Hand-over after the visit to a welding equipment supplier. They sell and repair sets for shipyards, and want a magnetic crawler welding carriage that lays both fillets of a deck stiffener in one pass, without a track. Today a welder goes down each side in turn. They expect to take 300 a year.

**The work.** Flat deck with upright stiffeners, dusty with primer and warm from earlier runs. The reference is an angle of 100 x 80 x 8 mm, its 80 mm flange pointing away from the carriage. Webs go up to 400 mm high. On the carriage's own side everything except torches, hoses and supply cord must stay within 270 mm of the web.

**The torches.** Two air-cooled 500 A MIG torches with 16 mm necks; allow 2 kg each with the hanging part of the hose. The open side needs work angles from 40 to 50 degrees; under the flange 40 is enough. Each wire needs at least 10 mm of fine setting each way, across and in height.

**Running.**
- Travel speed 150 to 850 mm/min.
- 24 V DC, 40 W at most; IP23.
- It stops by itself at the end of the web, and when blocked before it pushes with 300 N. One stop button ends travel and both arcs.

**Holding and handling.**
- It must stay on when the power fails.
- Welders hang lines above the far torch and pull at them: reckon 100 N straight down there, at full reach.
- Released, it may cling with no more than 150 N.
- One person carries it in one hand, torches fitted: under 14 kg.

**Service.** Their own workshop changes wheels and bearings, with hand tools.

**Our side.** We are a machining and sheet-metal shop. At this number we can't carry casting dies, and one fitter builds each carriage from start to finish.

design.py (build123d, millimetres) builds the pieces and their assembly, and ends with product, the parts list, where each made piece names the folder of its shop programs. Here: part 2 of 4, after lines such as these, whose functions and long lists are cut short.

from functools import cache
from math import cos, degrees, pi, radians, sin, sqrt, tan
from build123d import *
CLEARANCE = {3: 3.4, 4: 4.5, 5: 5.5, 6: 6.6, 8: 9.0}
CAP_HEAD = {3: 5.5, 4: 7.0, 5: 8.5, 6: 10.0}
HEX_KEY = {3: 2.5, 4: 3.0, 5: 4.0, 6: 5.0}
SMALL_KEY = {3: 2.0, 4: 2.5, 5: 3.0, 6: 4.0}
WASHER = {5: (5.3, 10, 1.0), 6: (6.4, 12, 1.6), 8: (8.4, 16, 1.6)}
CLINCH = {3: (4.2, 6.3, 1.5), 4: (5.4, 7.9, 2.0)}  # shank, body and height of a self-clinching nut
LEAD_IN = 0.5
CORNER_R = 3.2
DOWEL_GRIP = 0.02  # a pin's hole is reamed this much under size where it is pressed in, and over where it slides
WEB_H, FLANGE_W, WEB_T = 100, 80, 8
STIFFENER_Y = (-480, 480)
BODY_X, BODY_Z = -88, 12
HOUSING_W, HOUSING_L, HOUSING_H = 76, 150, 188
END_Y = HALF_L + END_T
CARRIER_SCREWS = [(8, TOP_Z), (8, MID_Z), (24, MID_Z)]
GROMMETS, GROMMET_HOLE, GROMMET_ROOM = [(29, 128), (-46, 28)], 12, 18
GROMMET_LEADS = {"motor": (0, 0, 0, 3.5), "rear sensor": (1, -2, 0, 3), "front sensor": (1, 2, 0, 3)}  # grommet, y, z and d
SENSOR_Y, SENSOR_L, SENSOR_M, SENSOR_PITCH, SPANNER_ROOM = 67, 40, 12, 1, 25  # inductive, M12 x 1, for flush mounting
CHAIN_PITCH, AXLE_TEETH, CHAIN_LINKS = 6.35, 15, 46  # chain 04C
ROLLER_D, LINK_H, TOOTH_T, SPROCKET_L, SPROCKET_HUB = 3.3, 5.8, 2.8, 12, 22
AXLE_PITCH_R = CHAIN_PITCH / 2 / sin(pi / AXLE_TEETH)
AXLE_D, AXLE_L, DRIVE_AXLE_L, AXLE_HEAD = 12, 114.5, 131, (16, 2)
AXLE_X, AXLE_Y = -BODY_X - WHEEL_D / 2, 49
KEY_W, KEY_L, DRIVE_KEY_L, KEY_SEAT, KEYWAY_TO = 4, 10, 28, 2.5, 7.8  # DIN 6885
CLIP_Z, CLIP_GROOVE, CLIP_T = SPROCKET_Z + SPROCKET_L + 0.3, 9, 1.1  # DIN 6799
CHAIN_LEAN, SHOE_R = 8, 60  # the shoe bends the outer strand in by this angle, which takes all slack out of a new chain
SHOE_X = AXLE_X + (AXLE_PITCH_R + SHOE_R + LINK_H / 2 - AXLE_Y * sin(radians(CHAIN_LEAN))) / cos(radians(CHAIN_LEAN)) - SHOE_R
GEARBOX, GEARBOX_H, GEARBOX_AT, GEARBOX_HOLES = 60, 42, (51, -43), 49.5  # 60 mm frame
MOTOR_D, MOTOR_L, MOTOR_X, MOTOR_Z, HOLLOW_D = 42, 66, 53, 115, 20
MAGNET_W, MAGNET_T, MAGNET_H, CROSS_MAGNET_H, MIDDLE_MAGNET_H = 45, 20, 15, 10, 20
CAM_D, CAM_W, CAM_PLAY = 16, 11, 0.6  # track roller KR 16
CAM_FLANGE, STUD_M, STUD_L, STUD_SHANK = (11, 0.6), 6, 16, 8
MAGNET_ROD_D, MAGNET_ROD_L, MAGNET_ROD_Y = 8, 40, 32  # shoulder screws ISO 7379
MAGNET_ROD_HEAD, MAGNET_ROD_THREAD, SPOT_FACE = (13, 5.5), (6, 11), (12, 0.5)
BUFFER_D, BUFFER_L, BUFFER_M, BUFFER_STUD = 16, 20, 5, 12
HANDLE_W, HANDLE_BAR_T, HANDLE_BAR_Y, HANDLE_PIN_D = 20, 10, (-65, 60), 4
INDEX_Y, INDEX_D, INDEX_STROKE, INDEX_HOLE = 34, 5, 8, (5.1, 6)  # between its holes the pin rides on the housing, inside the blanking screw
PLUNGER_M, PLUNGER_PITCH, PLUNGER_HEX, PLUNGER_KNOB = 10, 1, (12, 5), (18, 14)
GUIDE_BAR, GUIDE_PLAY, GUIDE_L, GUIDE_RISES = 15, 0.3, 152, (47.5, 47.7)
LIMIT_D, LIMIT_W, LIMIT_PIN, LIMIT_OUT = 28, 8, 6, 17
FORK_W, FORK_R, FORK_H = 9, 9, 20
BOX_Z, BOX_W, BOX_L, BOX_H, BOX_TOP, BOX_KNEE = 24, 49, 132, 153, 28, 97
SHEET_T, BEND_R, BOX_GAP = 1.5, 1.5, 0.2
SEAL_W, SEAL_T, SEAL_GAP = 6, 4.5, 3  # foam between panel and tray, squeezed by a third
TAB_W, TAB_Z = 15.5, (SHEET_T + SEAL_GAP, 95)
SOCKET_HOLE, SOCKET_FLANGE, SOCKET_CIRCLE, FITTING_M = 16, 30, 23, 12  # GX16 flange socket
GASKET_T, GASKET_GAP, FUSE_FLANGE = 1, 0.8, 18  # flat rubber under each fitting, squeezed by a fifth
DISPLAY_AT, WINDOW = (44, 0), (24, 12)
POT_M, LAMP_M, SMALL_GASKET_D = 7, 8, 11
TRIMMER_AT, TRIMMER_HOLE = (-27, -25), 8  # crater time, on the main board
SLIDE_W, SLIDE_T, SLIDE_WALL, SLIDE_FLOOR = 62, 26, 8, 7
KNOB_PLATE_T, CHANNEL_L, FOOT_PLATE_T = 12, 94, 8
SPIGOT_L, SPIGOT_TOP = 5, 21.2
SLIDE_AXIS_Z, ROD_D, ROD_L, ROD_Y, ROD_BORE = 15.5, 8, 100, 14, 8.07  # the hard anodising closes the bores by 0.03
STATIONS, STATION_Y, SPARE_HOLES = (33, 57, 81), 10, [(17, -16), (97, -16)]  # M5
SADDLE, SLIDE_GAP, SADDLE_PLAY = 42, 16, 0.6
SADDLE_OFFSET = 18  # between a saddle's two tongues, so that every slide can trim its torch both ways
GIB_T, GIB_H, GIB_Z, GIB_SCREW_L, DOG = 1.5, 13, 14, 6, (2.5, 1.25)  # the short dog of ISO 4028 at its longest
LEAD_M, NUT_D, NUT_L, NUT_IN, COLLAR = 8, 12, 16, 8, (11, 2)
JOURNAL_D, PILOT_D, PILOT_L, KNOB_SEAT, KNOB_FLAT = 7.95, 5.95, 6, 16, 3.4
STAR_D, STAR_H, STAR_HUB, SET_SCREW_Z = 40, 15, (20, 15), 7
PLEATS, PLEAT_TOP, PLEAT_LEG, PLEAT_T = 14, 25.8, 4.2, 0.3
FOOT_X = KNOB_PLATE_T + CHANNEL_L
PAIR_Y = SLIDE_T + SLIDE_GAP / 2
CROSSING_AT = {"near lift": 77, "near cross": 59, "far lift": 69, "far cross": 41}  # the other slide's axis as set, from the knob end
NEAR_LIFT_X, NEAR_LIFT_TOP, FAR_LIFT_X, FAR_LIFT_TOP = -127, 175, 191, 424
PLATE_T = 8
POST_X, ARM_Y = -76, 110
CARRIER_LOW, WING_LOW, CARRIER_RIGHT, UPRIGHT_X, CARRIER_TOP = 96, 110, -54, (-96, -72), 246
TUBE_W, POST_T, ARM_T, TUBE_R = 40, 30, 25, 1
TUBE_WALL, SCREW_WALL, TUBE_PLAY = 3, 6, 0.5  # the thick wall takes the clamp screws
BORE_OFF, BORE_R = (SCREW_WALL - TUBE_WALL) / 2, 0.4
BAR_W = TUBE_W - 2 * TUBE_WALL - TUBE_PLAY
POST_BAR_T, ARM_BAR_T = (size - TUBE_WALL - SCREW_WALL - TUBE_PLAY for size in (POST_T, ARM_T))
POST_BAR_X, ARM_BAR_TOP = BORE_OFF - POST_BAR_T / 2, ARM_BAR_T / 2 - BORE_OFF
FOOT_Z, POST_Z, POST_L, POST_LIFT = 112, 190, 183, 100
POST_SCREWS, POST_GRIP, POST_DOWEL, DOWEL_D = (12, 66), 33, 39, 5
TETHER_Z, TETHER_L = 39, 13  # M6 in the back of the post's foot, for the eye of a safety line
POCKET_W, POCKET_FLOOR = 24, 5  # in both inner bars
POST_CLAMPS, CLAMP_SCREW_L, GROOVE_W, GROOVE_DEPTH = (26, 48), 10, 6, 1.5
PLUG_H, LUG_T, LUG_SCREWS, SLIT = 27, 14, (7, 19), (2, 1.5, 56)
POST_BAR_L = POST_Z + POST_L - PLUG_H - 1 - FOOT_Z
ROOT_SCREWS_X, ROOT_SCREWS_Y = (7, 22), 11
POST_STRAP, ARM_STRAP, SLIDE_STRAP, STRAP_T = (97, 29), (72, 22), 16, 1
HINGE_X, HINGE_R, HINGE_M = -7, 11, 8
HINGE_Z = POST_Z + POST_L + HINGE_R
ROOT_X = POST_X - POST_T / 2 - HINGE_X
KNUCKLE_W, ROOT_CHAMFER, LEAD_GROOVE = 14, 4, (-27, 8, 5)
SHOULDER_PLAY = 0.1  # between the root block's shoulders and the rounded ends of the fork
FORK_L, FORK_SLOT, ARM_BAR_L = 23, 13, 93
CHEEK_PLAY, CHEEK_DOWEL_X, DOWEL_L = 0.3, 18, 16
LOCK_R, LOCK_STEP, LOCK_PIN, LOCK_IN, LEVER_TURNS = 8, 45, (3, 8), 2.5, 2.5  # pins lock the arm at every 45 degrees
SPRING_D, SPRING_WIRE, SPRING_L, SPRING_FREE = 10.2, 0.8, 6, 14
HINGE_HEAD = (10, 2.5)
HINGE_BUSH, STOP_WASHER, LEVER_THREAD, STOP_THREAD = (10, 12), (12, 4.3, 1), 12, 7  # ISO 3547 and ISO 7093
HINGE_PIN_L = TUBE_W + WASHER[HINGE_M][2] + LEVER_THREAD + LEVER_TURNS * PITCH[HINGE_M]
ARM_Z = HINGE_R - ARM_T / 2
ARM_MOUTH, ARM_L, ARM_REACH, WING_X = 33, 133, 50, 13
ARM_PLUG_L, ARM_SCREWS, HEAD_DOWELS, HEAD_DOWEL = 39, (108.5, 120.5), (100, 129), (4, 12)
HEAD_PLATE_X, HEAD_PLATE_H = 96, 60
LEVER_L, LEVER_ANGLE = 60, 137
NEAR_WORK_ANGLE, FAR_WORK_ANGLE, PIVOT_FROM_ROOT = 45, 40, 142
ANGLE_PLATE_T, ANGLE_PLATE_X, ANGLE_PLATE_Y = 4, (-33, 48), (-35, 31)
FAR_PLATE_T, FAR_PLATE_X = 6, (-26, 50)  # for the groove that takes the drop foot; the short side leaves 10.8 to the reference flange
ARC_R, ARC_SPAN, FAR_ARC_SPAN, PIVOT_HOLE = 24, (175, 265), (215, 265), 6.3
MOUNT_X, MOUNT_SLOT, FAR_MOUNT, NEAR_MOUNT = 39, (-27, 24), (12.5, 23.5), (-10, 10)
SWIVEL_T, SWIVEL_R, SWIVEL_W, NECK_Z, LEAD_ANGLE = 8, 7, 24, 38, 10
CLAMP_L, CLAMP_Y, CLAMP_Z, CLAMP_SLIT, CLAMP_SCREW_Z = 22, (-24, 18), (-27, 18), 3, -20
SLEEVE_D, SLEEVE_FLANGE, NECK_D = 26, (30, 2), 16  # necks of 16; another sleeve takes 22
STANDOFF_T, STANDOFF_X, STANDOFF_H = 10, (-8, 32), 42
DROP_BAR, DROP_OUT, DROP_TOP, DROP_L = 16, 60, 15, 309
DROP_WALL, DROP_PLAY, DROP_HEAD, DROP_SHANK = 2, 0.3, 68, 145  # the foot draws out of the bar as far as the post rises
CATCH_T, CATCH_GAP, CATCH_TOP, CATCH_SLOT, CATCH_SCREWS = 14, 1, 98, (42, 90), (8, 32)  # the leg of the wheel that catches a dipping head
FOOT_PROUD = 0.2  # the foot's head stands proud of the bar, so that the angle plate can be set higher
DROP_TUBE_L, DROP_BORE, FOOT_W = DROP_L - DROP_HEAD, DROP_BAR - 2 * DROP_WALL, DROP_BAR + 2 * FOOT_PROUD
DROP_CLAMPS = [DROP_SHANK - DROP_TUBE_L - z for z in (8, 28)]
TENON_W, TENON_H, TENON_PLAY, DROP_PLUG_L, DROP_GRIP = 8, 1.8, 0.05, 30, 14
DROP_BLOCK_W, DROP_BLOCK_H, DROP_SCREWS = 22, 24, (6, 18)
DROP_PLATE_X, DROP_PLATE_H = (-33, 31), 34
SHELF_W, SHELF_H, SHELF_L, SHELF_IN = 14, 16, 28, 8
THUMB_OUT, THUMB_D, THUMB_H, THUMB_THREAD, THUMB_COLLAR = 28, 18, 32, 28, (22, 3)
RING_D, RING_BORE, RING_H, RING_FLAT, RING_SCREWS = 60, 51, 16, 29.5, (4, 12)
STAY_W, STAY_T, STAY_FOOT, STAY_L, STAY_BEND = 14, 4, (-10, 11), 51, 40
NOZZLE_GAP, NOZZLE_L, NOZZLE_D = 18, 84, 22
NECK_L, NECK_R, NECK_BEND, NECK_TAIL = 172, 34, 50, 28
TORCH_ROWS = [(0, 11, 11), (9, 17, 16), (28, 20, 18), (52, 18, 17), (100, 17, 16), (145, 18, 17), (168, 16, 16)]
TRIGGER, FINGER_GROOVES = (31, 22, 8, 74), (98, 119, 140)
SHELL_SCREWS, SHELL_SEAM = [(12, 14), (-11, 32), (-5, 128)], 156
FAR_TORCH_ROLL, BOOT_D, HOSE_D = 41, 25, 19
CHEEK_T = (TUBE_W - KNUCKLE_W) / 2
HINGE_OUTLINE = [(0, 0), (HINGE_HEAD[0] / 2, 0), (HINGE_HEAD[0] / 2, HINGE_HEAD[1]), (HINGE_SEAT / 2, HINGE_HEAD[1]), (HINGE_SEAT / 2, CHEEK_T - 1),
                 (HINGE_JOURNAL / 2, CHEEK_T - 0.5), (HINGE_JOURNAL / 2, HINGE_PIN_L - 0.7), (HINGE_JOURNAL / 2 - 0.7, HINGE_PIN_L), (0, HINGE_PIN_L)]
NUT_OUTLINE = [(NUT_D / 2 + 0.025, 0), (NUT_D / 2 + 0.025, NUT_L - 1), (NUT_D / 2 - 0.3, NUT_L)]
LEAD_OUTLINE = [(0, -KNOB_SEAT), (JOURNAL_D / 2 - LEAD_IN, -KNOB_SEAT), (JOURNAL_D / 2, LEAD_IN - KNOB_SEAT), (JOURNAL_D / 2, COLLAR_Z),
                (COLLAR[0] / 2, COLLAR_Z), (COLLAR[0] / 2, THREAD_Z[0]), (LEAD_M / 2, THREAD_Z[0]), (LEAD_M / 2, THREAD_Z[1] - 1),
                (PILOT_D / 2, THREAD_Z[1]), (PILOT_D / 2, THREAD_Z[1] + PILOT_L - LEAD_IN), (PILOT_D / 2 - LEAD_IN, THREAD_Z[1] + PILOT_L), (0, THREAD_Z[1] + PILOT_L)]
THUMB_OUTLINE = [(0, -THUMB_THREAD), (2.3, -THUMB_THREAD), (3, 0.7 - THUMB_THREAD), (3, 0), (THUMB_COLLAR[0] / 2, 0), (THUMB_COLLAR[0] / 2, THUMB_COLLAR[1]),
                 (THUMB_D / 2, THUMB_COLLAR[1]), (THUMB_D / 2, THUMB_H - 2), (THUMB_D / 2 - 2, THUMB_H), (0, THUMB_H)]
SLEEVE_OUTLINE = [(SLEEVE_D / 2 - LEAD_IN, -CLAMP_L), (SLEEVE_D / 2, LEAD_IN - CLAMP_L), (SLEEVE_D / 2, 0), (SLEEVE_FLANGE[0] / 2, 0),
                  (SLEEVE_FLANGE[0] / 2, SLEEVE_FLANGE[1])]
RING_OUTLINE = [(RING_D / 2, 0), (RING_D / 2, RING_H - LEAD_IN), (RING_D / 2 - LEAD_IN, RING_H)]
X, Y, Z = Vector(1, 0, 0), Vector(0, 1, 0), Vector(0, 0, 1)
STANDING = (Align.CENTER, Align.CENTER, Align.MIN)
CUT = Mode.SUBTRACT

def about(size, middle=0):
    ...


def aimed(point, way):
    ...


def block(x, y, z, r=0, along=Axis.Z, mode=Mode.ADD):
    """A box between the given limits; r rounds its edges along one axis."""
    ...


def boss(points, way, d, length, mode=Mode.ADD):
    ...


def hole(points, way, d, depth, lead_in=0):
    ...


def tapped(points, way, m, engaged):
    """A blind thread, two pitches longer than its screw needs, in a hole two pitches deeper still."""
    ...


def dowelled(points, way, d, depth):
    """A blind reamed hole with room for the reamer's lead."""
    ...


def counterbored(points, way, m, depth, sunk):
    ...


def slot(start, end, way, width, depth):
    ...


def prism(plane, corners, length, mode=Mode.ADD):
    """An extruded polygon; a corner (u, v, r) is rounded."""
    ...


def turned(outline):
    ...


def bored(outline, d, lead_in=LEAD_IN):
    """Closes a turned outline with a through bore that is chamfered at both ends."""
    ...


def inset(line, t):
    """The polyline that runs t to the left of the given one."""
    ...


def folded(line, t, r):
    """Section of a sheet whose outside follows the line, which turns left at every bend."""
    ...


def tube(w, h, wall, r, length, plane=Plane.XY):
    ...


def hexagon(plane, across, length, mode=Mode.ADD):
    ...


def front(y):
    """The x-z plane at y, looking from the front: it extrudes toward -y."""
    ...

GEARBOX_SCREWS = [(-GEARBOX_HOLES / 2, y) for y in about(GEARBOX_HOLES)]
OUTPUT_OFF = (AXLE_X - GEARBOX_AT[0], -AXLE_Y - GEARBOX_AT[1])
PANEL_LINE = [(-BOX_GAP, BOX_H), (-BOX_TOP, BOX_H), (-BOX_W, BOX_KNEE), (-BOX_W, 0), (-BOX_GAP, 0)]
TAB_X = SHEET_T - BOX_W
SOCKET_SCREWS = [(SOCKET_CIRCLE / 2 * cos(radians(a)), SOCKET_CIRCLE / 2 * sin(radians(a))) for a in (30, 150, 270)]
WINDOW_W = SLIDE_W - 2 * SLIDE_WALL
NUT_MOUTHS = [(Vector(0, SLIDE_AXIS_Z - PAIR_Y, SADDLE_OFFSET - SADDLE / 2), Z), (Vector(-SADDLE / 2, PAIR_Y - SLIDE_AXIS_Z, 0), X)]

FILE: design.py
def make_saddle():
    """Two tongues, back to back: one runs on rods along z, the other on rods along x."""
    half, back, reach, up = SADDLE / 2, SLIDE_GAP / 2 - SADDLE_PLAY, PAIR_Y - SLIDE_FLOOR - SADDLE_PLAY, SADDLE_OFFSET
    with BuildPart() as saddle:
        prism(Plane.YZ.offset(-half), [(back, -half), (reach, -half), (reach, half), (-back, half, 6.5), (-back, up + half), (-reach, up + half),
                                       (-reach, up - half), (back, up - half, 6.5)], SADDLE)
        for (mouth, way), across in zip(NUT_MOUTHS, (X, Z)):
            hole([mouth + across * s for s in about(2 * ROD_Y)], way, ROD_BORE, SADDLE, LEAD_IN)
            hole([mouth], way, CLEARANCE[LEAD_M], SADDLE)
            hole([mouth], way, NUT_D, NUT_IN + NUT_L)
            hole([mouth], way, NUT_D + 1, NUT_IN)
            hole([mouth + way * SADDLE], -way, NUT_D + 1, COLLAR[1] + 1)
    return saddle.part


def make_gib():
    """Three screws in the channel's wall press it on the saddle, and the saddle on its rods, until no play is left."""
    with BuildPart() as gib:
        block((KNOB_PLATE_T + SPIGOT_L + 0.3, FOOT_X - SPIGOT_L - 0.3), about(GIB_H), (0, GIB_T), 1)
        hole([(x, 0, 0) for x in STATIONS], Z, DOG[0] + 0.2, GIB_T)
    return gib.part


def make_lead_screw():
    with BuildPart() as screw:
        turned(LEAD_OUTLINE)
        block((KNOB_FLAT, LEAD_M), about(LEAD_M), about(8, -SET_SCREW_Z), mode=CUT)
    return screw.part


def make_lead_nut():
    with BuildPart() as nut:
        turned([(LEAD_M / 2, 0), *NUT_OUTLINE, (LEAD_M / 2, NUT_L)])
    return nut.part


# ======== Post and arm

CARRIER_Y = END_Y + PLATE_T
NEAR_LIFT_SCREWS = [(NEAR_LIFT_X + y, NEAR_LIFT_TOP - x) for x in STATIONS[:2] for y in about(2 * STATION_Y)]
FAR_LIFT_SCREWS = [(FAR_LIFT_X + y, FAR_LIFT_TOP - x) for x in STATIONS[1:] for y in about(2 * STATION_Y)]
ARM_ORIGIN = Vector(HINGE_X + ARM_MOUTH, ARM_Y, HINGE_Z + ARM_Z)


def make_carrier_plate():
    """Carries the near slides on its wing and the post behind it; its origin lies under the post."""
    left, top = NEAR_LIFT_X - SLIDE_W / 2, BODY_Z + HOUSING_H + 1
    outline = [(left, WING_LOW), (UPRIGHT_X[0], WING_LOW, 6.5), (UPRIGHT_X[0], CARRIER_LOW, 3), (CARRIER_RIGHT, CARRIER_LOW, 3),
               (CARRIER_RIGHT, top, 3), (UPRIGHT_X[1], top, 6.5), (UPRIGHT_X[1], CARRIER_TOP), (UPRIGHT_X[0], CARRIER_TOP),
               (UPRIGHT_X[0], NEAR_LIFT_TOP, 6.5), (left, NEAR_LIFT_TOP)]
    with BuildPart() as plate:
        prism(front(PLATE_T), [(x - POST_X, z - FOOT_Z, *r) for x, z, *r in outline], PLATE_T)
        counterbored([(x - POST_X, 0, z - FOOT_Z) for x, z in NEAR_LIFT_SCREWS], Y, 5, PLATE_T, 5)
        counterbored([(BODY_X + x - POST_X, PLATE_T, BODY_Z + z - FOOT_Z) for x, z in CARRIER_SCREWS], -Y, 5, PLATE_T, 5)
        hole([(0, 0, z) for z in POST_SCREWS], Y, 5, PLATE_T)
        hole([(0, PLATE_T, POST_DOWEL)], -Y, DOWEL_D - DOWEL_GRIP, PLATE_T, 0.3)
    return plate.part


def make_post_bar():
    """The tube rests on its foot; the clamp screws run in its groove, which keeps the tube from coming off."""
    half, foot, shoulder, nose = BAR_W / 2, CARRIER_Y - ARM_Y, POST_Z - FOOT_Z, 1
    with BuildPart() as bar:
        prism(Plane.YZ.offset(POST_BAR_X), [(foot, 0), (half, 0), (half, POST_BAR_L - nose), (half - nose, POST_BAR_L), (nose - half, POST_BAR_L),
                                            (-half, POST_BAR_L - nose), (-half, shoulder), (foot, shoulder)], POST_BAR_T)
        slot(*[(POST_BAR_X, 0, shoulder + z) for z in (POST_CLAMPS[0] - 1, POST_CLAMPS[1] + POST_LIFT - 0.5)], X, GROOVE_W, GROOVE_DEPTH)
        block((POST_BAR_X + POCKET_FLOOR, POST_BAR_T), about(POCKET_W), (shoulder + 8, POST_BAR_L - 8), 8.5, Axis.X, CUT)
        counterbored([(0, half, z) for z in POST_SCREWS], -Y, 5, half - foot, half - foot - POST_GRIP)
        dowelled([(0, foot, POST_DOWEL)], Y, DOWEL_D + DOWEL_GRIP, DOWEL_L - PLATE_T + 0.5)
        tapped([(BORE_OFF, half, TETHER_Z)], -Y, 6, TETHER_L)
    return bar.part


def make_post_tube():
    x, width, length = SLIT
    with BuildPart() as post:
        block(about(POST_T), about(TUBE_W), (0, POST_L), TUBE_R)
        block(about(POST_BAR_T + TUBE_PLAY, BORE_OFF), about(BAR_W + TUBE_PLAY), (0, POST_L), BORE_R, mode=CUT)
        hole([(-POST_T / 2, 0, z) for z in POST_CLAMPS], X, 5, SCREW_WALL)
        hole([(POST_T / 2, 0, POST_L - z) for z in LUG_SCREWS], -X, CLEARANCE[5], TUBE_WALL)
        slot((x, -TUBE_W / 2, POST_L - length), (x, -TUBE_W / 2, POST_L + width), Y, width, TUBE_WALL)
    return post.part


def make_post_plug():
    """Drawn against the tube's wall by the lug's screws; its origin is the middle of the tube's top."""
    wall = POST_T / 2 - TUBE_WALL
    with BuildPart() as plug:
        block((wall - POST_BAR_T, wall), about(BAR_W), (-PLUG_H, 0), 1)
        tapped([(wall, 0, -z) for z in LUG_SCREWS], -X, 5, 8)
        tapped([(ROOT_SCREWS_X[0], y, 0) for y in about(2 * ROOT_SCREWS_Y)], -Z, 5, 8)
    return plug.part


def make_post_lug():
    with BuildPart() as lug:
        block((0, LUG_T), about(TUBE_W), (-PLUG_H, 0))
        counterbored([(LUG_T, 0, -z) for z in LUG_SCREWS], -X, 5, LUG_T, 5)
        tapped([(ROOT_SCREWS_X[1] - POST_T / 2, y, 0) for y in about(2 * ROOT_SCREWS_Y)], -Z, 5, 8)
    return lug.part


ROOT_SCREWS = [(POST_X - HINGE_X + x, y) for x in ROOT_SCREWS_X for y in about(2 * ROOT_SCREWS_Y)]
LOCK_HOLES = [(LOCK_R * cos(radians(a)), LOCK_R * sin(radians(a))) for a in range(0, 360, LOCK_STEP)]
LOCK_PINS = LOCK_HOLES[1::2]


def make_root_block():
    """Its shoulders stop the arm level and upright."""
    r, shoulder, (groove_x, groove_w, groove_h) = HINGE_R, -HINGE_R - SHOULDER_PLAY, LEAD_GROOVE
    with BuildPart() as root:
        prism(front(TUBE_W / 2), [(ROOT_X, -r), (shoulder, -r), (shoulder, r - ROOT_CHAMFER), (shoulder - ROOT_CHAMFER, r), (ROOT_X, r)], TUBE_W)
        block((shoulder - ROOT_CHAMFER, 0), about(KNUCKLE_W), about(2 * r))
        boss([(0, -KNUCKLE_W / 2, 0)], Y, 2 * r, KNUCKLE_W)
        hole([(0, KNUCKLE_W / 2, 0)], -Y, HINGE_BUSH[0] - DOWEL_GRIP, KNUCKLE_W, 0.3)
        hole([(x, KNUCKLE_W / 2, z) for x, z in LOCK_HOLES], -Y, LOCK_PIN[0] + 0.1, LOCK_IN + 0.5)
        counterbored([(x, y, r) for x, y in ROOT_SCREWS], -Z, 5, 2 * r, 5)
        block(about(groove_w, groove_x), about(TUBE_W), (-r, groove_h - r), mode=CUT)
    return root.part


def cheek_outline(end):
    return [(-HINGE_R, HINGE_R - ARM_T), (end, HINGE_R - ARM_T), (end, HINGE_R), (-HINGE_R, HINGE_R, HINGE_R)]


def make_arm_bar():
    """The inner bar with the fixed cheek of its fork, which holds the hinge pin; the wing screw runs in its groove."""
    r, low, half, tip, nose = HINGE_R, HINGE_R - ARM_T, BAR_W / 2, FORK_L + ARM_BAR_L, 1
    wing, top, seat = ARM_MOUTH + WING_X, ARM_Z + ARM_BAR_TOP, KNUCKLE_W / 2 - CHEEK_PLAY
    with BuildPart() as bar:
        prism(front(seat), cheek_outline(FORK_L), TUBE_W / 2 + seat)
        prism(Plane.XY.offset(top - ARM_BAR_T), [(FORK_L, -half), (tip - nose, -half), (tip, nose - half), (tip, half - nose),
                                                 (tip - nose, half), (FORK_L, half)], ARM_BAR_T)
        block((-r, FORK_SLOT), about(KNUCKLE_W), (low, r), mode=CUT)
        hole([(0, -TUBE_W / 2, 0)], Y, HINGE_HEAD[0] + 0.2, HINGE_HEAD[1])
        hole([(0, -TUBE_W / 2, 0)], Y, HINGE_M, CHEEK_T)
        dowelled([(CHEEK_DOWEL_X, seat, ARM_Z)], -Y, DOWEL_D - DOWEL_GRIP, DOWEL_L / 2)
        slot((FORK_L + WING_X - 1, 0, top), (wing + ARM_REACH - 0.5, 0, top), -Z, GROOVE_W, GROOVE_DEPTH)
        block((FORK_L + 10, tip - 6), about(POCKET_W), (low, top - POCKET_FLOOR), 6.5, Axis.Z, CUT)
    return bar.part


def make_hinge_pin():
    """Plain in the bush and in the loose cheek, threaded beyond them for the lever; its knurled seat keeps it from turning."""
    with BuildPart() as pin:
        turned(HINGE_OUTLINE)
        tapped([(0, 0, HINGE_PIN_L)], -Z, 4, STOP_THREAD)
    return pin.part


def make_hinge_cheek():
    """The fork's other cheek slides on the hinge pin and a dowel: the lever drives its pins into the knuckle, and a spring lifts them out."""
    with BuildPart() as cheek:
        prism(front(CHEEK_T), cheek_outline(FORK_L - CHEEK_PLAY), CHEEK_T)
        hole([(0, CHEEK_T, 0)], -Y, HINGE_M + 0.1, CHEEK_T, LEAD_IN)
        hole([(0, 0, 0)], Y, SPRING_D + 0.3, SPRING_L)
        dowelled([(CHEEK_DOWEL_X, 0, ARM_Z)], Y, DOWEL_D + 0.1, DOWEL_L / 2 + 1)
        dowelled([(x, 0, z) for x, z in LOCK_PINS], Y, LOCK_PIN[0] - DOWEL_GRIP, LOCK_PIN[1] - LOCK_IN)
    return cheek.part


def make_cheek_spring():
    with BuildPart() as spring:
        Cylinder(SPRING_D / 2, SPRING_L, align=STANDING)
        Hole(SPRING_D / 2 - SPRING_WIRE)
    return spring.part


def make_arm_tube():
    with BuildPart() as arm:
        block((0, ARM_L), about(TUBE_W), about(ARM_T), TUBE_R, Axis.X)
        block((0, ARM_L), about(BAR_W + TUBE_PLAY), about(ARM_BAR_T + TUBE_PLAY, -BORE_OFF), BORE_R, Axis.X, CUT)
        hole([(WING_X, 0, ARM_T / 2)], -Z, 5, SCREW_WALL)
        hole([(x, TUBE_W / 2, 0) for x in ARM_SCREWS], -Y, CLEARANCE[5], TUBE_WALL)
        hole([(x, TUBE_W / 2, 0) for x in HEAD_DOWELS], -Y, HEAD_DOWEL[0] + DOWEL_GRIP, TUBE_WALL, 0.3)
    return arm.part


def make_arm_plug():
    """Its origin is the middle of the tube's outer end."""
    wall = TUBE_W / 2 - TUBE_WALL
    with BuildPart() as plug:
        block((-ARM_PLUG_L, 0), (wall - BAR_W, wall), about(ARM_BAR_T, -BORE_OFF), 1, Axis.X)
        tapped([(x - ARM_L, wall, 0) for x in ARM_SCREWS], -Y, 5, 10)
        hole([(x - ARM_L, wall, 0) for x in HEAD_DOWELS], -Y, HEAD_DOWEL[0] + 0.8, 2)
    return plug.part


def make_head_plate():
    """Joins the far lift slide to the back of the arm tube, squared by two dowels; its origin is at the outer end of the tube's back, at mid-height."""
    end = ARM_ORIGIN.X + ARM_L
    left, right, top = HEAD_PLATE_X - ARM_L, FAR_LIFT_X + SLIDE_W / 2 - end, ARM_T / 2
    with BuildPart() as plate:
        prism(front(PLATE_T), [(left, top), (left, -top), (1, -top, 6.5), (1, top - HEAD_PLATE_H, 3), (right, top - HEAD_PLATE_H, 3), (right, top)], PLATE_T)
        screws = [(x - ARM_L, 0) for x in ARM_SCREWS] + [(x - end, z - ARM_ORIGIN.Z) for x, z in FAR_LIFT_SCREWS]
        counterbored([(x, PLATE_T, z) for x, z in screws], -Y, 5, PLATE_T, 5)
        hole([(x - ARM_L, PLATE_T, 0) for x in HEAD_DOWELS], -Y, HEAD_DOWEL[0] - DOWEL_GRIP, PLATE_T, 0.3)
    return plate.part


# ======== Drop bar, ring and torch holders

FAR_SADDLE = Vector(FAR_LIFT_X, ARM_Y + TUBE_W / 2 - PAIR_Y, FAR_LIFT_TOP - CROSSING_AT["far lift"])
NEAR_SADDLE = Vector(NEAR_LIFT_X, CARRIER_Y + PAIR_Y, NEAR_LIFT_TOP - CROSSING_AT["near lift"])
FAR_BACK = FAR_SADDLE + Vector(CROSSING_AT["far cross"] - STATIONS[1], -PAIR_Y, 0)
NEAR_BACK = NEAR_SADDLE + Vector(STATIONS[0] - CROSSING_AT["near cross"], PAIR_Y, 0)
FAR_AIM = Vector(cos(radians(FAR_WORK_ANGLE)), 0, sin(radians(FAR_WORK_ANGLE)))
NEAR_AIM = Vector(-cos(radians(NEAR_WORK_ANGLE)), 0, sin(radians(NEAR_WORK_ANGLE)))
FAR_PIVOT = Vector(WEB_T, FAR_BACK.Y - DROP_OUT + DROP_BAR + ANGLE_PLATE_T, 0) + FAR_AIM * PIVOT_FROM_ROOT
NEAR_PIVOT = Vector(0, NEAR_BACK.Y + STANDOFF_T + ANGLE_PLATE_T, 0) + NEAR_AIM * PIVOT_FROM_ROOT
DROP_X = FAR_PIVOT.X + MOUNT_X - FAR_BACK.X
SHELF_X, SHELF_TOP = DROP_X + (DROP_BAR + DROP_BLOCK_W) / 2, DROP_TOP - DROP_BLOCK_H + SHELF_IN
DROP_PLATE_SCREWS = [(STATIONS[1] - x, z) for x in STATIONS[::2] for z in about(2 * STATION_Y)]
STAY_LINE = [(0, STAY_FOOT[0]), (0, STAY_FOOT[1]), (-STAY_L * sin(radians(STAY_BEND)), STAY_FOOT[1] + STAY_L * cos(radians(STAY_BEND)))]
STAY_WAY = Vector(0, -sin(radians(STAY_BEND)), cos(radians(STAY_BEND)))
STAY_UP = Vector(0, STAY_WAY.Z, -STAY_WAY.Y)
STAY_SEAT = Vector(0, *STAY_LINE[2]) - STAY_WAY * RING_H


def make_drop_bracket():
    with BuildPart() as bracket:
        block(DROP_PLATE_X, (-PLATE_T, 0), about(DROP_PLATE_H))
        block(about(SHELF_W - 0.2, SHELF_X), (-PLATE_T - SHELF_L, 0), (SHELF_TOP - SHELF_H, SHELF_TOP), 1, Axis.Y)
        counterbored([(x, -PLATE_T, z) for x, z in DROP_PLATE_SCREWS], Y, 5, PLATE_T, 5)
        hole([(SHELF_X, -THUMB_OUT, SHELF_TOP)], -Z, 6, SHELF_H)
    return bracket.part


def make_drop_block():
    """Sits astride the bracket's shelf, and squares the drop bar by a tenon; its origin is on top, at the bracket."""
    length, half = DROP_OUT - PLATE_T, DROP_BLOCK_W / 2
    bar_y = DROP_BAR / 2 - length
    with BuildPart() as drop:
        block(about(DROP_BLOCK_W), (-length, 0), (-DROP_BLOCK_H, 0))
        block((-half - TENON_H, -half), about(TENON_W - TENON_PLAY, bar_y), (-DROP_BLOCK_H, 0))
        block(about(SHELF_W), (-SHELF_L - 4, 4), (-DROP_BLOCK_H, SHELF_IN - DROP_BLOCK_H), CORNER_R, Axis.Z, CUT)
        hole([(0, PLATE_T - THUMB_OUT, 0)], -Z, CLEARANCE[6], DROP_BLOCK_H)
        counterbored([(half, bar_y, -z) for z in DROP_SCREWS], -X, 5, DROP_BLOCK_W + TENON_H, DROP_BLOCK_W - DROP_GRIP)
    return drop.part


def make_drop_bar():
    """A square tube, notched for the block's tenon; the foot's clamp screws run in its slot, which keeps the foot from coming out."""
    half, (upper, lower) = DROP_BAR / 2, DROP_CLAMPS
    with BuildPart() as bar:
        block(about(DROP_BAR), about(DROP_BAR), (-DROP_TUBE_L, 0))
        block(about(DROP_BORE), about(DROP_BORE), (-DROP_TUBE_L, 0), mode=CUT)
        slot((half, 0, TENON_W), (half, 0, -DROP_BLOCK_H), -X, TENON_W, DROP_WALL)
        slot((0, half, upper + 1), (0, half, lower - POST_LIFT + (CLEARANCE[5] - 5) / 2), -Y, CLEARANCE[5], DROP_WALL)
    return bar.part


def make_drop_plug():
    """Closes the drop bar, and clamps its notched wall to the block."""
    wall, size = DROP_BORE / 2, DROP_BORE - DROP_PLAY
    with BuildPart() as plug:
        block((wall - size, wall), about(size), (-DROP_PLUG_L, 0))
        hole([(wall, 0, -z) for z in DROP_SCREWS], -X, 5, size)
    return plug.part


def make_drop_foot():
    """Two screws draw its shank against the slotted wall of the drop bar; its origin is the middle of the bar's top."""
    wall, size, pivot = DROP_BORE / 2, DROP_BORE - DROP_PLAY, FAR_PIVOT.Z - FAR_BACK.Z - DROP_TOP
    with BuildPart() as foot:
        block(about(FOOT_W), about(FOOT_W), (-DROP_L, -DROP_TUBE_L))
        block(about(size), (wall - size, wall), (-DROP_TUBE_L, DROP_SHANK - DROP_TUBE_L))
        hole([(0, wall, z) for z in DROP_CLAMPS], -Y, 5, size)
        tapped([(0, FOOT_W / 2, pivot + z) for z in FAR_MOUNT], -Y, 5, 7.5)
        tapped([(0, -FOOT_W / 2, z - DROP_L) for z in CATCH_SCREWS], Y, 5, 10)
    return foot.part


def make_catch_leg():
    """Holds a wheel just off the deck, which catches the far head when someone pulls it down; its slot follows the wire's height."""
    face = CATCH_T / 2
    with BuildPart() as leg:
        block(about(GUIDE_BAR), about(CATCH_T), (-face, CATCH_TOP), 3, Axis.X)
        slot((0, face, -2 * FORK_R), (0, face, FORK_H - FORK_W / 2), -Y, FORK_W, CATCH_T)
        slot(*[(0, face, z) for z in CATCH_SLOT], -Y, CLEARANCE[5], CATCH_T)
        hole([(GUIDE_BAR / 2, 0, 0)], -X, LIMIT_PIN - DOWEL_GRIP, GUIDE_BAR, 0.3)
    return leg.part


def make_thumb_screw():
    with BuildPart() as screw:
        turned(THUMB_OUTLINE)
    return screw.part


def make_ring():
    with BuildPart() as ring:
        turned(bored(RING_OUTLINE, RING_BORE))
        block(about(RING_D), (-RING_D, -RING_FLAT), (0, RING_H), mode=CUT)
        hole([(0, -RING_FLAT, z) for z in RING_SCREWS], Y, 3, RING_D / 4)
    return ring.part


def make_ring_stay():
    with BuildPart() as stay:
        prism(Plane.YZ.offset(-STAY_W / 2), folded(STAY_LINE, STAY_T, STAY_T), STAY_W)
        hole([(0, 0, 0)], -Y, CLEARANCE[5], STAY_T)
        hole([STAY_SEAT + STAY_WAY * z for z in RING_SCREWS], -STAY_UP, CLEARANCE[3], STAY_T)
    return stay.part

def make_stand_off():
    """Holds the near angle plate clear of its slide, to leave room for a spanner."""
    mount = NEAR_PIVOT - NEAR_BACK - X * MOUNT_X
    with BuildPart() as spacer:
        block(STANDOFF_X, (0, STANDOFF_T), about(STANDOFF_H), 3, Axis.Y)
        counterbored([(0, STANDOFF_T, z) for z in about(2 * STATION_Y)], -Y, 5, STANDOFF_T, STANDOFF_T - 3)
        hole([(mount.X, 0, mount.Z + z) for z in NEAR_MOUNT], Y, 5, STANDOFF_T)
    return spacer.part


def arc_plate(thickness, sides, corner, span):
    """A plate with the swivel's pivot, the arc slot that sets the work angle and the slot that sets its height."""
    (left, right), (low, high) = sides, ANGLE_PLATE_Y
    prism(Plane.XY, [(left, low, corner), (right, low, 5), (right, high, 5), (left, high, 20)], thickness)
    hole([(0, 0, 0)], Z, PIVOT_HOLE, thickness)
    slot(*[(MOUNT_X, y, 0) for y in MOUNT_SLOT], Z, CLEARANCE[5], thickness)
    with BuildSketch() as outline:
        with BuildLine(mode=Mode.PRIVATE) as arc:
            CenterArc((0, 0), ARC_R, span[0] + 0.7, span[1] - span[0] - 1.4)
        SlotArc(arc.edge(), CLEARANCE[6])
    extrude(outline.sketch, thickness, dir=Z, mode=CUT)


def make_angle_plate():
    with BuildPart() as plate:
        arc_plate(ANGLE_PLATE_T, ANGLE_PLATE_X, 30, ARC_SPAN)
    return plate.part


def make_far_angle_plate():
    """The drop foot lies in its groove, so that it can't turn on its screws."""
    with BuildPart() as plate:
        arc_plate(FAR_PLATE_T, FAR_PLATE_X, 20, FAR_ARC_SPAN)
        block(about(FOOT_W + TENON_PLAY, MOUNT_X), ANGLE_PLATE_Y, (ANGLE_PLATE_T - FOOT_PROUD, FAR_PLATE_T), mode=CUT)
    return plate.part


def make_swivel():
    """Turns on the angle plate; with three holes it serves either torch, and can be set one hole nearer the work."""
    half, reach, seat, low = SWIVEL_W / 2, ARC_R + SWIVEL_R, CLAMP_Y[0], CLAMP_Y[0] - SWIVEL_T
    swing = round(-CLAMP_SCREW_Z * sin(radians(LEAD_ANGLE)) - (CLEARANCE[6] - 6) / 2, 1)
    with BuildPart() as swivel:
        prism(Plane.XY, [(-half, low), (half, low), (half, seat + 4, 7), (reach, -SWIVEL_R, 4), (reach, SWIVEL_R, 4), (-reach, SWIVEL_R, 4),
                         (-reach, -SWIVEL_R, 4), (-half, seat + 4, 7)], SWIVEL_T)
        block(about(SWIVEL_W), (low, seat), (0, NECK_Z + half))
        hole([(x, 0, 0) for x in (-ARC_R, 0, ARC_R)], Z, 6, SWIVEL_T)
        hole([(0, low, NECK_Z)], Y, PIVOT_HOLE, SWIVEL_T, 0.3)
        slot(*[(x, low, NECK_Z + CLAMP_SCREW_Z + 0.2) for x in about(2 * swing)], Y, CLEARANCE[6], SWIVEL_T)
    return swivel.part


def make_torch_clamp():
    """Tilts on the swivel about one screw; a second runs in a slot and locks the lead angle."""
    (low, high), (near, far) = CLAMP_Y, CLAMP_Z
    with BuildPart() as clamp:
        prism(Plane.YZ.offset(-CLAMP_L / 2), [(low, near), (high, near), (high, far, 12), (low, far, 4)], CLAMP_L)
        hole([(-CLAMP_L / 2, 0, 0)], X, SLEEVE_D, CLAMP_L)
        block(about(CLAMP_L), about(CLAMP_SLIT), (near, 0), mode=CUT)
        hole([(0, high, CLAMP_SCREW_Z)], -Y, CLEARANCE[6], high)
        hole([(0, low, z) for z in (CLAMP_SCREW_Z, 0)], Y, 6, -low)
    return clamp.part


def make_sleeve():
    """Keeps the welding current out of the carriage."""
    with BuildPart() as sleeve:
        turned(bored(SLEEVE_OUTLINE, NECK_D))
        block((0, SLEEVE_D), about(CLAMP_SLIT), (-CLAMP_L, SLEEVE_FLANGE[1]), mode=CUT)
    return sleeve.part


# ======== Bought: fasteners

def shank(m, length):
    return [(0, -length), (0.38 * m, -length), (m / 2, min(0.12 * m, 0.6) - length)]


@cache
def make_cap_screw(m, length):
    r = CAP_HEAD[m] / 2
    with BuildPart() as screw:
        turned([*shank(m, length), (m / 2, 0), (r, 0), (r, 0.9 * m), (r - 0.08 * m, m), (0, m)])
        hexagon(Plane.XY.offset(0.45 * m), HEX_KEY[m], m, CUT)
    return screw.part


@cache
def make_button_screw(m, length):
    r, h = (0.95 if m < 6 else 0.875) * m, 0.55 * m
    with BuildPart() as screw:
        turned([*shank(m, length), (m / 2, 0), (r, 0), (r, 0.15 * h), (0.85 * r, 0.55 * h), (0.5 * r, h), (0, h)])
        hexagon(Plane.XY.offset(0.4 * h), SMALL_KEY[m], h, CUT)
    return screw.part


@cache
def make_flat_screw(m, length):
    with BuildPart() as screw:
        turned([*shank(m, length), (m / 2, -0.62 * m), (1.12 * m, 0), (0, 0)])
        hexagon(Plane.XY, SMALL_KEY[m], -0.44 * m, CUT)
    return screw.part


@cache
def make_set_screw(m, length):
    with BuildPart() as screw:
        turned([*shank(m, length), (m / 2, 0), (0, 0)])
        hexagon(Plane.XY, m / 2, -m / 2, CUT)
    return screw.part


def make_gib_screw():
    """Its origin is the shoulder behind its dog point."""
    (d, dog), top = DOG, GIB_SCREW_L - DOG[1]
    with BuildPart() as screw:
        turned([(0, -dog), (d / 2, -dog), (d / 2, 0), (1.7, 0), (2, 0.3), (2, top), (0, top)])
        hexagon(Plane.XY.offset(top), 2, -2.5, CUT)
    return screw.part


def make_magnet_rod():
    """A shoulder screw; its origin is the shoulder."""
    (m, length), (head_d, head_h), r = MAGNET_ROD_THREAD, MAGNET_ROD_HEAD, MAGNET_ROD_D / 2
    with BuildPart() as screw:
        turned([*shank(m, length), (m / 2, 0), (r - 0.3, 0), (r, 0.3), (r, MAGNET_ROD_L), (head_d / 2, MAGNET_ROD_L), (head_d / 2, MAGNET_ROD_L + head_h), (0, MAGNET_ROD_L + head_h)])
        hexagon(Plane.XY.offset(MAGNET_ROD_L + head_h), 4, -3.3, CUT)
    return screw.part


def make_hex_bolt(m, length, across, head):
    with BuildPart() as bolt:
        turned([*shank(m, length), (m / 2, 0), (0, 0)])
        hexagon(Plane.XY, across, head)
    return bolt.part


@cache
def make_wing_screw(length):
    with BuildPart() as screw:
        turned([(0, -length), (2.5, -length), (2.5, 0), (5, 0), (4, 6), (0, 6)])
        for side in (-1, 1):
            prism(front(1), [(side * 3, 1), (side * 10, 4, 4), (side * 14, 12.5, 2.5), (side * 7, 12.5, 3), (side * 2, 5)], 2)
    return screw.part


@cache
def make_knurled_screw(length):
    with BuildPart() as screw:
        turned([(0, -length), (2.5, -length), (2.5, 0), (9.5, 0), (10, 0.5), (10, 3.5), (9.5, 4), (0, 4)])
    return screw.part


@cache
def make_tube_part(outside, bore, length):
    """Washers, stand-offs and bearing rings."""
    with BuildPart() as ring:
        Cylinder(outside / 2, length, align=STANDING)
        Hole(bore / 2)
    return ring.part


def make_washer(m):
    bore, outside, thickness = WASHER[m]
    return make_tube_part(outside, bore, thickness)


@cache
def make_thin_nut(m, across, height):
    with BuildPart() as nut:
        hexagon(Plane.XY, across, height)
        Hole(m / 2)
    return nut.part


@cache
def make_clinch_nut(m):
    shank_d, body_d, height = CLINCH[m]
    with BuildPart() as nut:
        turned([(m / 2, -0.9), (shank_d / 2, -0.9), (shank_d / 2, 0), (body_d / 2, 0), (body_d / 2, height), (m / 2, height)])
    return nut.part


@cache
def make_pin(d, length):
    with BuildPart() as pin:
        Cylinder(d / 2, length, align=STANDING)
        chamfer(pin.edges().filter_by(GeomType.CIRCLE), d / 10)
    return pin.part


def make_key(length):
    with BuildPart() as key:
        with BuildSketch(Plane.YZ), Locations((0, length / 2)):
            SlotOverall(length, KEY_W, rotation=90)
        extrude(amount=KEY_W)
    return key.part


def make_e_clip():
    with BuildPart() as clip:
        Cylinder(9.25, CLIP_T, align=STANDING)
        Hole(CLIP_GROOVE / 2)
        block((0, 10), about(7.6), (0, CLIP_T), mode=CUT)
    return clip.part


# ======== Bought: drive and magnet

def make_gearmotor():
    axis = Vector(MOTOR_X - GEARBOX_AT[0], GEARBOX / 2, GEARBOX_H / 2)
    with BuildPart() as motor:
        block(about(GEARBOX), about(GEARBOX), (0, GEARBOX_H), 4)
        boss([axis], Y, MOTOR_D - 1, MOTOR_L)
        boss([axis + Y * MOTOR_L], Y, MOTOR_D - 6, 12)  # encoder cap
        hole([(*OUTPUT_OFF, 0)], Z, HOLLOW_D + 0.1, GEARBOX_H)
        hole([(x, y, 0) for x, y in GEARBOX_SCREWS], Z, 4, 10)
    return motor.part


def keyed_bore(length):
    Hole(AXLE_D / 2)
    block((0, KEYWAY_TO), about(KEY_W), (0, length), mode=CUT)


def make_motor_shaft():
    """The gearmotor's hollow shaft; it also keeps the sprocket on the drive axle."""
    length = MOTOR_Z + GEARBOX_H - CLIP_Z
    with BuildPart() as shaft:
        boss([(0, 0, 0)], Z, HOLLOW_D, length)
        keyed_bore(length)
    return shaft.part


def make_axle_sprocket():
    with BuildPart() as sprocket:
        with BuildSketch(Plane.XY.offset(SPROCKET_L - TOOTH_T)):
            Circle(AXLE_PITCH_R + 1.4)
            with PolarLocations(AXLE_PITCH_R + 1, AXLE_TEETH):
                SlotCenterToCenter(2, ROLLER_D + 0.3, mode=CUT)
        extrude(amount=TOOTH_T)
        boss([(0, 0, 0)], Z, SPROCKET_HUB, SPROCKET_L)
        keyed_bore(SPROCKET_L)
    return sprocket.part


def make_chain():
    """Round both sprockets and past the shoe; its origin lies midway between the axles."""
    # The rollers that lie in the teeth are left out
    lean, bow, centre = radians(CHAIN_LEAN), SHOE_R + LINK_H / 2, SHOE_X + SHOE_R - AXLE_X
    normal, heading = Vector(cos(lean), -sin(lean)), Vector(sin(lean), cos(lean))
    steps = [k * CHAIN_PITCH for k in range(int(AXLE_Y / CHAIN_PITCH) - 1)]
    outer = [Vector(centre - bow * cos(s / bow), bow * sin(s / bow)) if s < bow * lean else Vector(centre, 0) - normal * bow + heading * (s - bow * lean) for s in steps]
    rollers = sorted({(x, side * y) for x, y in [(p.X, p.Y) for p in outer] + [(-AXLE_PITCH_R, s) for s in steps] for side in (-1, 1)})
    with BuildPart() as chain:
        for z in (-TOOTH_T / 2 - 0.9, TOOTH_T / 2 + 0.1):
            with BuildSketch(Plane.XY.offset(z)):
                for grow, mode in ((LINK_H / 2 - 0.6, Mode.ADD), (0.6 - LINK_H / 2, CUT)):
                    r = AXLE_PITCH_R + grow
                    off_sprocket, on_shoe = Vector(0, AXLE_Y) + normal * r, Vector(centre, 0) - normal * (bow - grow)
                    with BuildLine():
                        Line((-r, -AXLE_Y), (-r, AXLE_Y))
                        for side in (-1, 1):
                            ThreePointArc((-r, side * AXLE_Y), (0, side * (AXLE_Y + r)), (off_sprocket.X, side * off_sprocket.Y))
                            Line((off_sprocket.X, side * off_sprocket.Y), (on_shoe.X, side * on_shoe.Y))
                        ThreePointArc(on_shoe, (centre - bow + grow, 0), (on_shoe.X, -on_shoe.Y))
                    make_face(mode=mode)
                with Locations(*rollers):
                    Circle(LINK_H / 2)
            extrude(amount=0.8, dir=Z)
        with Locations(*rollers):
            Cylinder(ROLLER_D / 2, TOOTH_T + 3)
    return chain.part


@cache
def make_magnet(height):
    with BuildPart() as magnet:
        block((0, MAGNET_T), about(MAGNET_W), about(height))
        chamfer(magnet.edges().filter_by(Axis.Y), 0.5)
    return magnet.part


def make_crank_pin():
    """The stud of the track roller; its origin is the face that bears on the crank."""
    r, t = CAM_FLANGE[0] / 2, CAM_FLANGE[1]
    with BuildPart() as stud:
        turned([(0, -CAM_W - 2 * t), (r, -CAM_W - 2 * t), (r, -CAM_W - t - 0.1), (r - 1, -CAM_W - t - 0.1), (r - 1, -t), (r, -t), (r, 0),
                (STUD_M / 2, 0), (STUD_M / 2, STUD_L - 0.6), (STUD_M / 2 - 0.6, STUD_L), (0, STUD_L)])
        hexagon(Plane.XY.offset(-CAM_W - 2 * t), 3, 3, CUT)
    return stud.part


def make_buffer():
    """Its origin is the face that bears on the arm."""
    with BuildPart() as buffer:
        turned([*shank(BUFFER_M, BUFFER_STUD), (BUFFER_M / 2, 0), (BUFFER_D / 2, 0), (BUFFER_D / 2, BUFFER_L), (0, BUFFER_L)])
    return buffer.part


def make_plunger():
    """The body of the index plunger; its origin is the face that bears on the handle bar."""
    with BuildPart() as plunger:
        turned([*shank(PLUNGER_M, HANDLE_BAR_T), (PLUNGER_M / 2, 0), (0, 0)])
        hexagon(Plane.XY, *PLUNGER_HEX)
        Hole(INDEX_D / 2 + 0.02)
        hole([(0, 0, 0)], -Z, INDEX_D + 2, HANDLE_BAR_T)
    return plunger.part


def make_index_pin():
    r, tip, seat, knob, top = INDEX_D / 2, -HANDLE_BAR_T - INDEX_STROKE, PLUNGER_HEX[1], PLUNGER_KNOB[0] / 2, PLUNGER_HEX[1] + PLUNGER_KNOB[1]
    with BuildPart() as pin:
        turned([(0, tip), (r - 0.5, tip), (r, tip + 0.5), (r, -HANDLE_BAR_T), (r + 0.95, -HANDLE_BAR_T), (r + 0.95, -INDEX_STROKE), (r, -INDEX_STROKE), (r, seat),
                (6, seat), (6, top - 7), (knob, top - 4), (knob, top - 1.5), (knob - 2, top), (0, top)])
    return pin.part


def make_limit_wheel():
    with BuildPart() as wheel:
        Cylinder(LIMIT_D / 2, LIMIT_W)
        fillet(wheel.edges().filter_by(GeomType.CIRCLE), 1.5)
        Hole(5.1)
        hole([(0, 0, -1.1)], Z, 13.2, 2.2)
    return wheel.part


def make_limit_race():
    with BuildPart() as race:
        Cylinder(5, FORK_W - 0.1)
        Cylinder(6.5, 2)
        Hole(LIMIT_PIN / 2)
    return race.part


# ======== Bought: controls and fittings; a panel's face lies at z = 0

def make_sensor():
    with BuildPart() as sensor:
        boss([(0, 0, 0)], -Z, SENSOR_M, SENSOR_L - 6)
        boss([(0, 0, 0)], -Z, SENSOR_M - 2, SENSOR_L)
    return sensor.part


def make_grommet(which):
    """It has a hole for each lead, which it seals and grips."""
    r = GROMMET_HOLE / 2
    with BuildPart() as grommet:
        turned([(0, 2), (r + 2, 2), (r + 2, 0), (r, 0), (r, -SHEET_T), (r + 2, -SHEET_T), (r + 2, -SHEET_T - 2), (0, -SHEET_T - 2)])
        for _, y, z, d in (lead for lead in GROMMET_LEADS.values() if lead[0] == which):
            hole([(y, z, 2)], -Z, d, SHEET_T + 4)
    return grommet.part


@cache
def make_socket(pins):
    with BuildPart() as socket:
        turned([(0, -7), (7.8, -7), (7.8, 0), (SOCKET_FLANGE / 2, 0), (SOCKET_FLANGE / 2, 2), (8, 2), (8, 11), (6.5, 11), (6.5, 2), (0, 2)])
        hole([(u, v, 0) for u, v in SOCKET_SCREWS], Z, CLEARANCE[3], 2)
        with Locations((0, 0, -11)), PolarLocations(3.4, pins):
            Cylinder(0.9, 20, align=STANDING)
    return socket.part


def make_socket_gasket():
    with BuildPart() as gasket:
        Cylinder(SOCKET_FLANGE / 2, GASKET_T, align=STANDING)
        Hole(SOCKET_HOLE / 2)
        hole([(u, v, 0) for u, v in SOCKET_SCREWS], Z, CLEARANCE[3], GASKET_T)
    return gasket.part


def make_plug():
    with BuildPart() as plug:
        turned([(8, 5), (9.2, 5), (9.2, 16), (7, 17), (7, 20), (8, 21), (8, 33), (7, 35), (7, 40), (7.6, 41), (7.6, 46), (5, 48), (4.5, 55), (0, 55), (0, 11), (8, 11)])
    return plug.part


def make_fuse_holder():
    with BuildPart() as holder:
        turned([(0, -27), (4, -27), (5, -10), (6, -10), (6, 0), (FUSE_FLANGE / 2, 0), (FUSE_FLANGE / 2, 2.5), (6.5, 2.5), (6, 9), (0, 9)])
        block(about(1.2), about(8), (7.5, 9), mode=CUT)
    return holder.part


def make_button():
    with BuildPart() as button:
        turned([(0, -19), (5, -19), (5, -11), (6, -11), (6, 0), (8.5, 0), (8.5, 2), (7, 3), (6.5, 7.5), (5, 8.5), (0, 9)])
        for x in about(5):
            block(about(0.6, x), about(2.5), (-23, -19))
    return button.part


def make_toggle():
    with BuildPart() as toggle:
        block(about(13), about(18), (-SHEET_T - 15, -SHEET_T), 1)
        boss([(0, 0, -SHEET_T)], Z, FITTING_M, 9)
        with Locations(aimed((0, 0, 6), (0, -0.2, 1))):
            Cone(1.6, 2.4, 16, align=STANDING)
        for y in (-5, 0, 5):
            block(about(2.5), about(0.6, y), (-SHEET_T - 19, -SHEET_T - 15))
    return toggle.part


def make_potentiometer():
    with BuildPart() as pot:
        turned([(0, -11), (8.5, -11), (8.5, -SHEET_T), (POT_M / 2, -SHEET_T), (POT_M / 2, 5), (3, 5), (3, 15), (0, 15)])
        block(about(12), (8, 12), (-4.5, -3.5))
    return pot.part


def make_speed_knob():
    with BuildPart() as knob:
        turned([(6.5, 1), (13, 1), (13, 3.5), (10.5, 5), (9.5, 19), (8.5, 20), (0, 20), (0, 15), (3, 15), (3, 5.5), (6.5, 5.5)])
        with Locations((0, 0, 6)), PolarLocations(11, 12):
            Cylinder(1.6, 15, align=STANDING, mode=CUT)
    return knob.part


def make_lamp():
    with BuildPart() as lamp:
        turned([(0, -9), (LAMP_M / 2, -9), (LAMP_M / 2, 0), (5, 0), (4, 2.5), (2.5, 2.5), (2.3, 4), (1.4, 5), (0, 5.3)])
        for x in about(2.5):
            block(about(0.5, x), about(0.5), (-13, -9))
    return lamp.part


def make_blanking_plug():
    r = TRIMMER_HOLE / 2
    with BuildPart() as plug:
        turned([(0, -SHEET_T - 1.5), (r - 0.5, -SHEET_T - 1.5), (r + 0.6, -SHEET_T), (r, -SHEET_T), (r, 0), (r + 2, 0), (r + 1.5, 1), (0, 1)])
    return plug.part


def seal(outline, back_z):
    """Foam strip inside the panel, along both ends and the back edge, at its free thickness."""
    for y in (BOX_L / 2, SEAL_W - BOX_L / 2):
        prism(front(y), outline, SEAL_W)
    block((-BOX_GAP - SEAL_W, -BOX_GAP), about(BOX_L), back_z)


def make_upper_seal():
    back, top, knee, *_ = inset(PANEL_LINE, SHEET_T)
    inner_back, inner_top, inner_knee, *_ = inset(PANEL_LINE, SHEET_T + SEAL_T)
    with BuildPart() as strip:
        seal([back, (*top, BEND_R), knee, (knee[0], TAB_Z[1]), (inner_knee[0], TAB_Z[1]), inner_knee, inner_top, inner_back], (inner_back[1], back[1]))
    return strip.part


def make_lower_seal():
    low, high = SHEET_T, SHEET_T + SEAL_T
    with BuildPart() as strip:
        seal([(-BOX_GAP, low), (-BOX_GAP, high), (TAB_X, high), (TAB_X, low, BEND_R)], (low, high))
    return strip.part


def make_filter():
    with BuildPart() as pane:
        block(about(WINDOW[0] + 6), about(WINDOW[1] + 6), (0, 1), 1)
    return pane.part


# ======== Bought: knobs, covers and straps

def star(d, z, height):
    with BuildPart(mode=Mode.PRIVATE) as head:
        with BuildSketch(Plane.XY.offset(z)) as lobes:
            Circle(d / 2)
            with PolarLocations(0.62 * d, 5):
                Circle(0.24 * d, mode=CUT)
            fillet(lobes.vertices(), d / 12)
        extrude(amount=height)
        fillet(head.edges().filter_by(Axis.Z, reverse=True), d / 18)
    add(head.part)


def make_star_knob():
    with BuildPart() as knob:
        star(STAR_D, STAR_HUB[1], STAR_H)
        boss([(0, 0, 0)], Z, STAR_HUB[0], STAR_HUB[1])
        hole([(0, 0, 0)], Z, LEAD_M, KNOB_SEAT + 1)
        hole([(0, 0, SET_SCREW_Z)], X, 5, STAR_HUB[0])
    return knob.part


def make_clamp_knob():
    with BuildPart() as knob:
        star(35, 9, 12)
        turned([*shank(6, 30), (3, 0), (7, 0), (7, 9), (0, 9)])
    return knob.part


def make_clamp_lever():
    with BuildPart() as lever:
        turned([(0, 0), (7, 0), (7, 5), (8.5, 5), (8.5, 19), (7.2, 23), (0, 23)])
        for x, z, height, width in ((4, 14, 13, 12), (LEVER_L / 2, 25, 9, 11), (LEVER_L, 39, 6, 8)):
            with BuildSketch(Plane.YZ.offset(x)):
                with Locations((0, z)):
                    RectangleRounded(width, height, 2.5)
        loft()
        hole([(0, 0, 0)], Z, HINGE_M, LEVER_THREAD)
        hole([(0, 0, LEVER_THREAD)], Z, STOP_WASHER[0] + 1, LEVER_THREAD)
    return lever.part


@cache
def make_bellows(length):
    """A pleated cover over the slide's open face, as far drawn out as it sits."""
    step = (length - PLEAT_T) / PLEATS
    valley = PLEAT_TOP - sqrt(PLEAT_LEG ** 2 - step ** 2)
    with BuildPart() as bellows:
        for x in (0, length - PLEAT_T):
            block((x, x + PLEAT_T), about(WINDOW_W - 0.6), (PLEAT_TOP - PLEAT_LEG, PLEAT_TOP))
        for k in range(PLEATS):
            low, high = (k * step, (k + 1) * step)[::1 if k % 2 else -1]
            prism(front(WINDOW_W / 2 - 0.3), [(low, valley), (low + PLEAT_T, valley), (high + PLEAT_T, PLEAT_TOP), (high, PLEAT_TOP)], WINDOW_W - 0.6)
    return bellows.part


def make_strap(w, h, length, r=TUBE_R):
    with BuildPart() as strap:
        tube(w + 2 * STRAP_T, h + 2 * STRAP_T, STRAP_T, r + STRAP_T, length)
    return strap.part


# ======== Bought: torches, from the wire's tip along z; the neck bends toward x

NECK_WAY = Vector(sin(radians(NECK_BEND)), 0, cos(radians(NECK_BEND)))
NECK_END = Plane(Z * NECK_L + NECK_WAY * NECK_TAIL, x_dir=(NECK_WAY.Z, 0, -NECK_WAY.X), z_dir=NECK_WAY).location
NOZZLE_SEAT = NOZZLE_GAP + NOZZLE_L


def elbow(start, d, straight, radius, angle, tail):
    """A round bar from z = start that bends toward x; gives its far end."""
    boss([(0, 0, start)], Z, d, straight)
    with BuildSketch(Plane.XY.offset(start + straight)) as section:
        Circle(d / 2)
    revolve(section.sketch, Axis((radius, 0, start + straight), Y), angle)
    end = elbow_end(start + straight, radius, angle, 0)
    with Locations(end):
        Cylinder(d / 2, tail, align=STANDING)
    return end * Pos(0, 0, tail)


def elbow_end(straight, radius, angle, tail):
    return Pos(radius, 0, straight) * Rot(0, angle, 0) * Pos(-radius, 0, tail)


def make_torch_neck():
    tangent = NECK_R * tan(radians(NECK_BEND / 2))
    with BuildPart() as neck:
        turned([(0, 3), (0.6, 3), (0.6, 21), (2, 21), (3.5, 28), (3.5, 60), (5.5, 62), (5.5, NOZZLE_SEAT - 14), (7, NOZZLE_SEAT - 14), (7, NOZZLE_SEAT), (0, NOZZLE_SEAT)])
        elbow(NOZZLE_SEAT, NECK_D, NECK_L - tangent - NOZZLE_SEAT, NECK_R, NECK_BEND, NECK_TAIL - tangent + 20)
    return neck.part


def make_nozzle():
    r = NOZZLE_D / 2
    with BuildPart() as nozzle:
        turned([(7.5, 0), (8.8, 0), (r, 22), (r, NOZZLE_L - 24), (r + 1, NOZZLE_L - 23), (r + 1, NOZZLE_L - 2), (r - 1, NOZZLE_L), (7, NOZZLE_L),
                (7, NOZZLE_L - 13), (9.5, NOZZLE_L - 13), (9.5, 22)])
    return nozzle.part


def make_torch_handle():
    reach, width, low, high = TRIGGER
    with BuildPart() as handle:
        for z, rx, ry in TORCH_ROWS:
            with BuildSketch(Plane.XY.offset(z)):
                RectangleRounded(2 * rx, 2 * ry, 0.85 * ry)
        loft()
        prism(front(width / 2), [(5, low - 4), (reach, low + 8, 4), (reach, high, 2), (reach - 12, high - 1), (5, high + 8)], width)
        hole([(30, -25, z) for z in FINGER_GROOVES], Y, 31, 50)
        for y in (-7, 0, 7):
            slot((-25, y, 30), (-25, y, 105), X, 2.5, 11 + abs(y) / 5)
        for side in (-1, 1):
            hole([(x, side * 11.5, z) for x, z in SHELL_SCREWS], side * Y, 5, 10)
        block(about(50), about(50), (SHELL_SEAM, SHELL_SEAM + 1), mode=CUT)
        boss([(0, 0, SHELL_SEAM)], Z, 30, 1)
        hole([(0, 0, 0)], Z, NECK_D, 20)
    return handle.part


def make_boot(straight, radius, angle, tail):
    """The cable support, with the hose clip at its end."""
    with BuildPart() as boot:
        end = elbow(0, BOOT_D, straight, radius, angle, tail)
        with Locations(end * Pos(0, 0, -6)):
            Cylinder(BOOT_D / 2 + 1.2, 8)
        with Locations(end * Pos(-BOOT_D / 2 - 2.5, 0, -6) * Rot(90, 0, 0)):
            Cylinder(3.5, 14)
    return boot.part


def make_stiffener():
    with BuildPart() as stiffener:
        prism(front(STIFFENER_Y[1]), [(0, 0), (WEB_T, 0), (WEB_T, WEB_H - WEB_T, 10), (FLANGE_W, WEB_H - WEB_T, 5), (FLANGE_W, WEB_H), (0, WEB_H)],
              STIFFENER_Y[1] - STIFFENER_Y[0])
    return stiffener.part
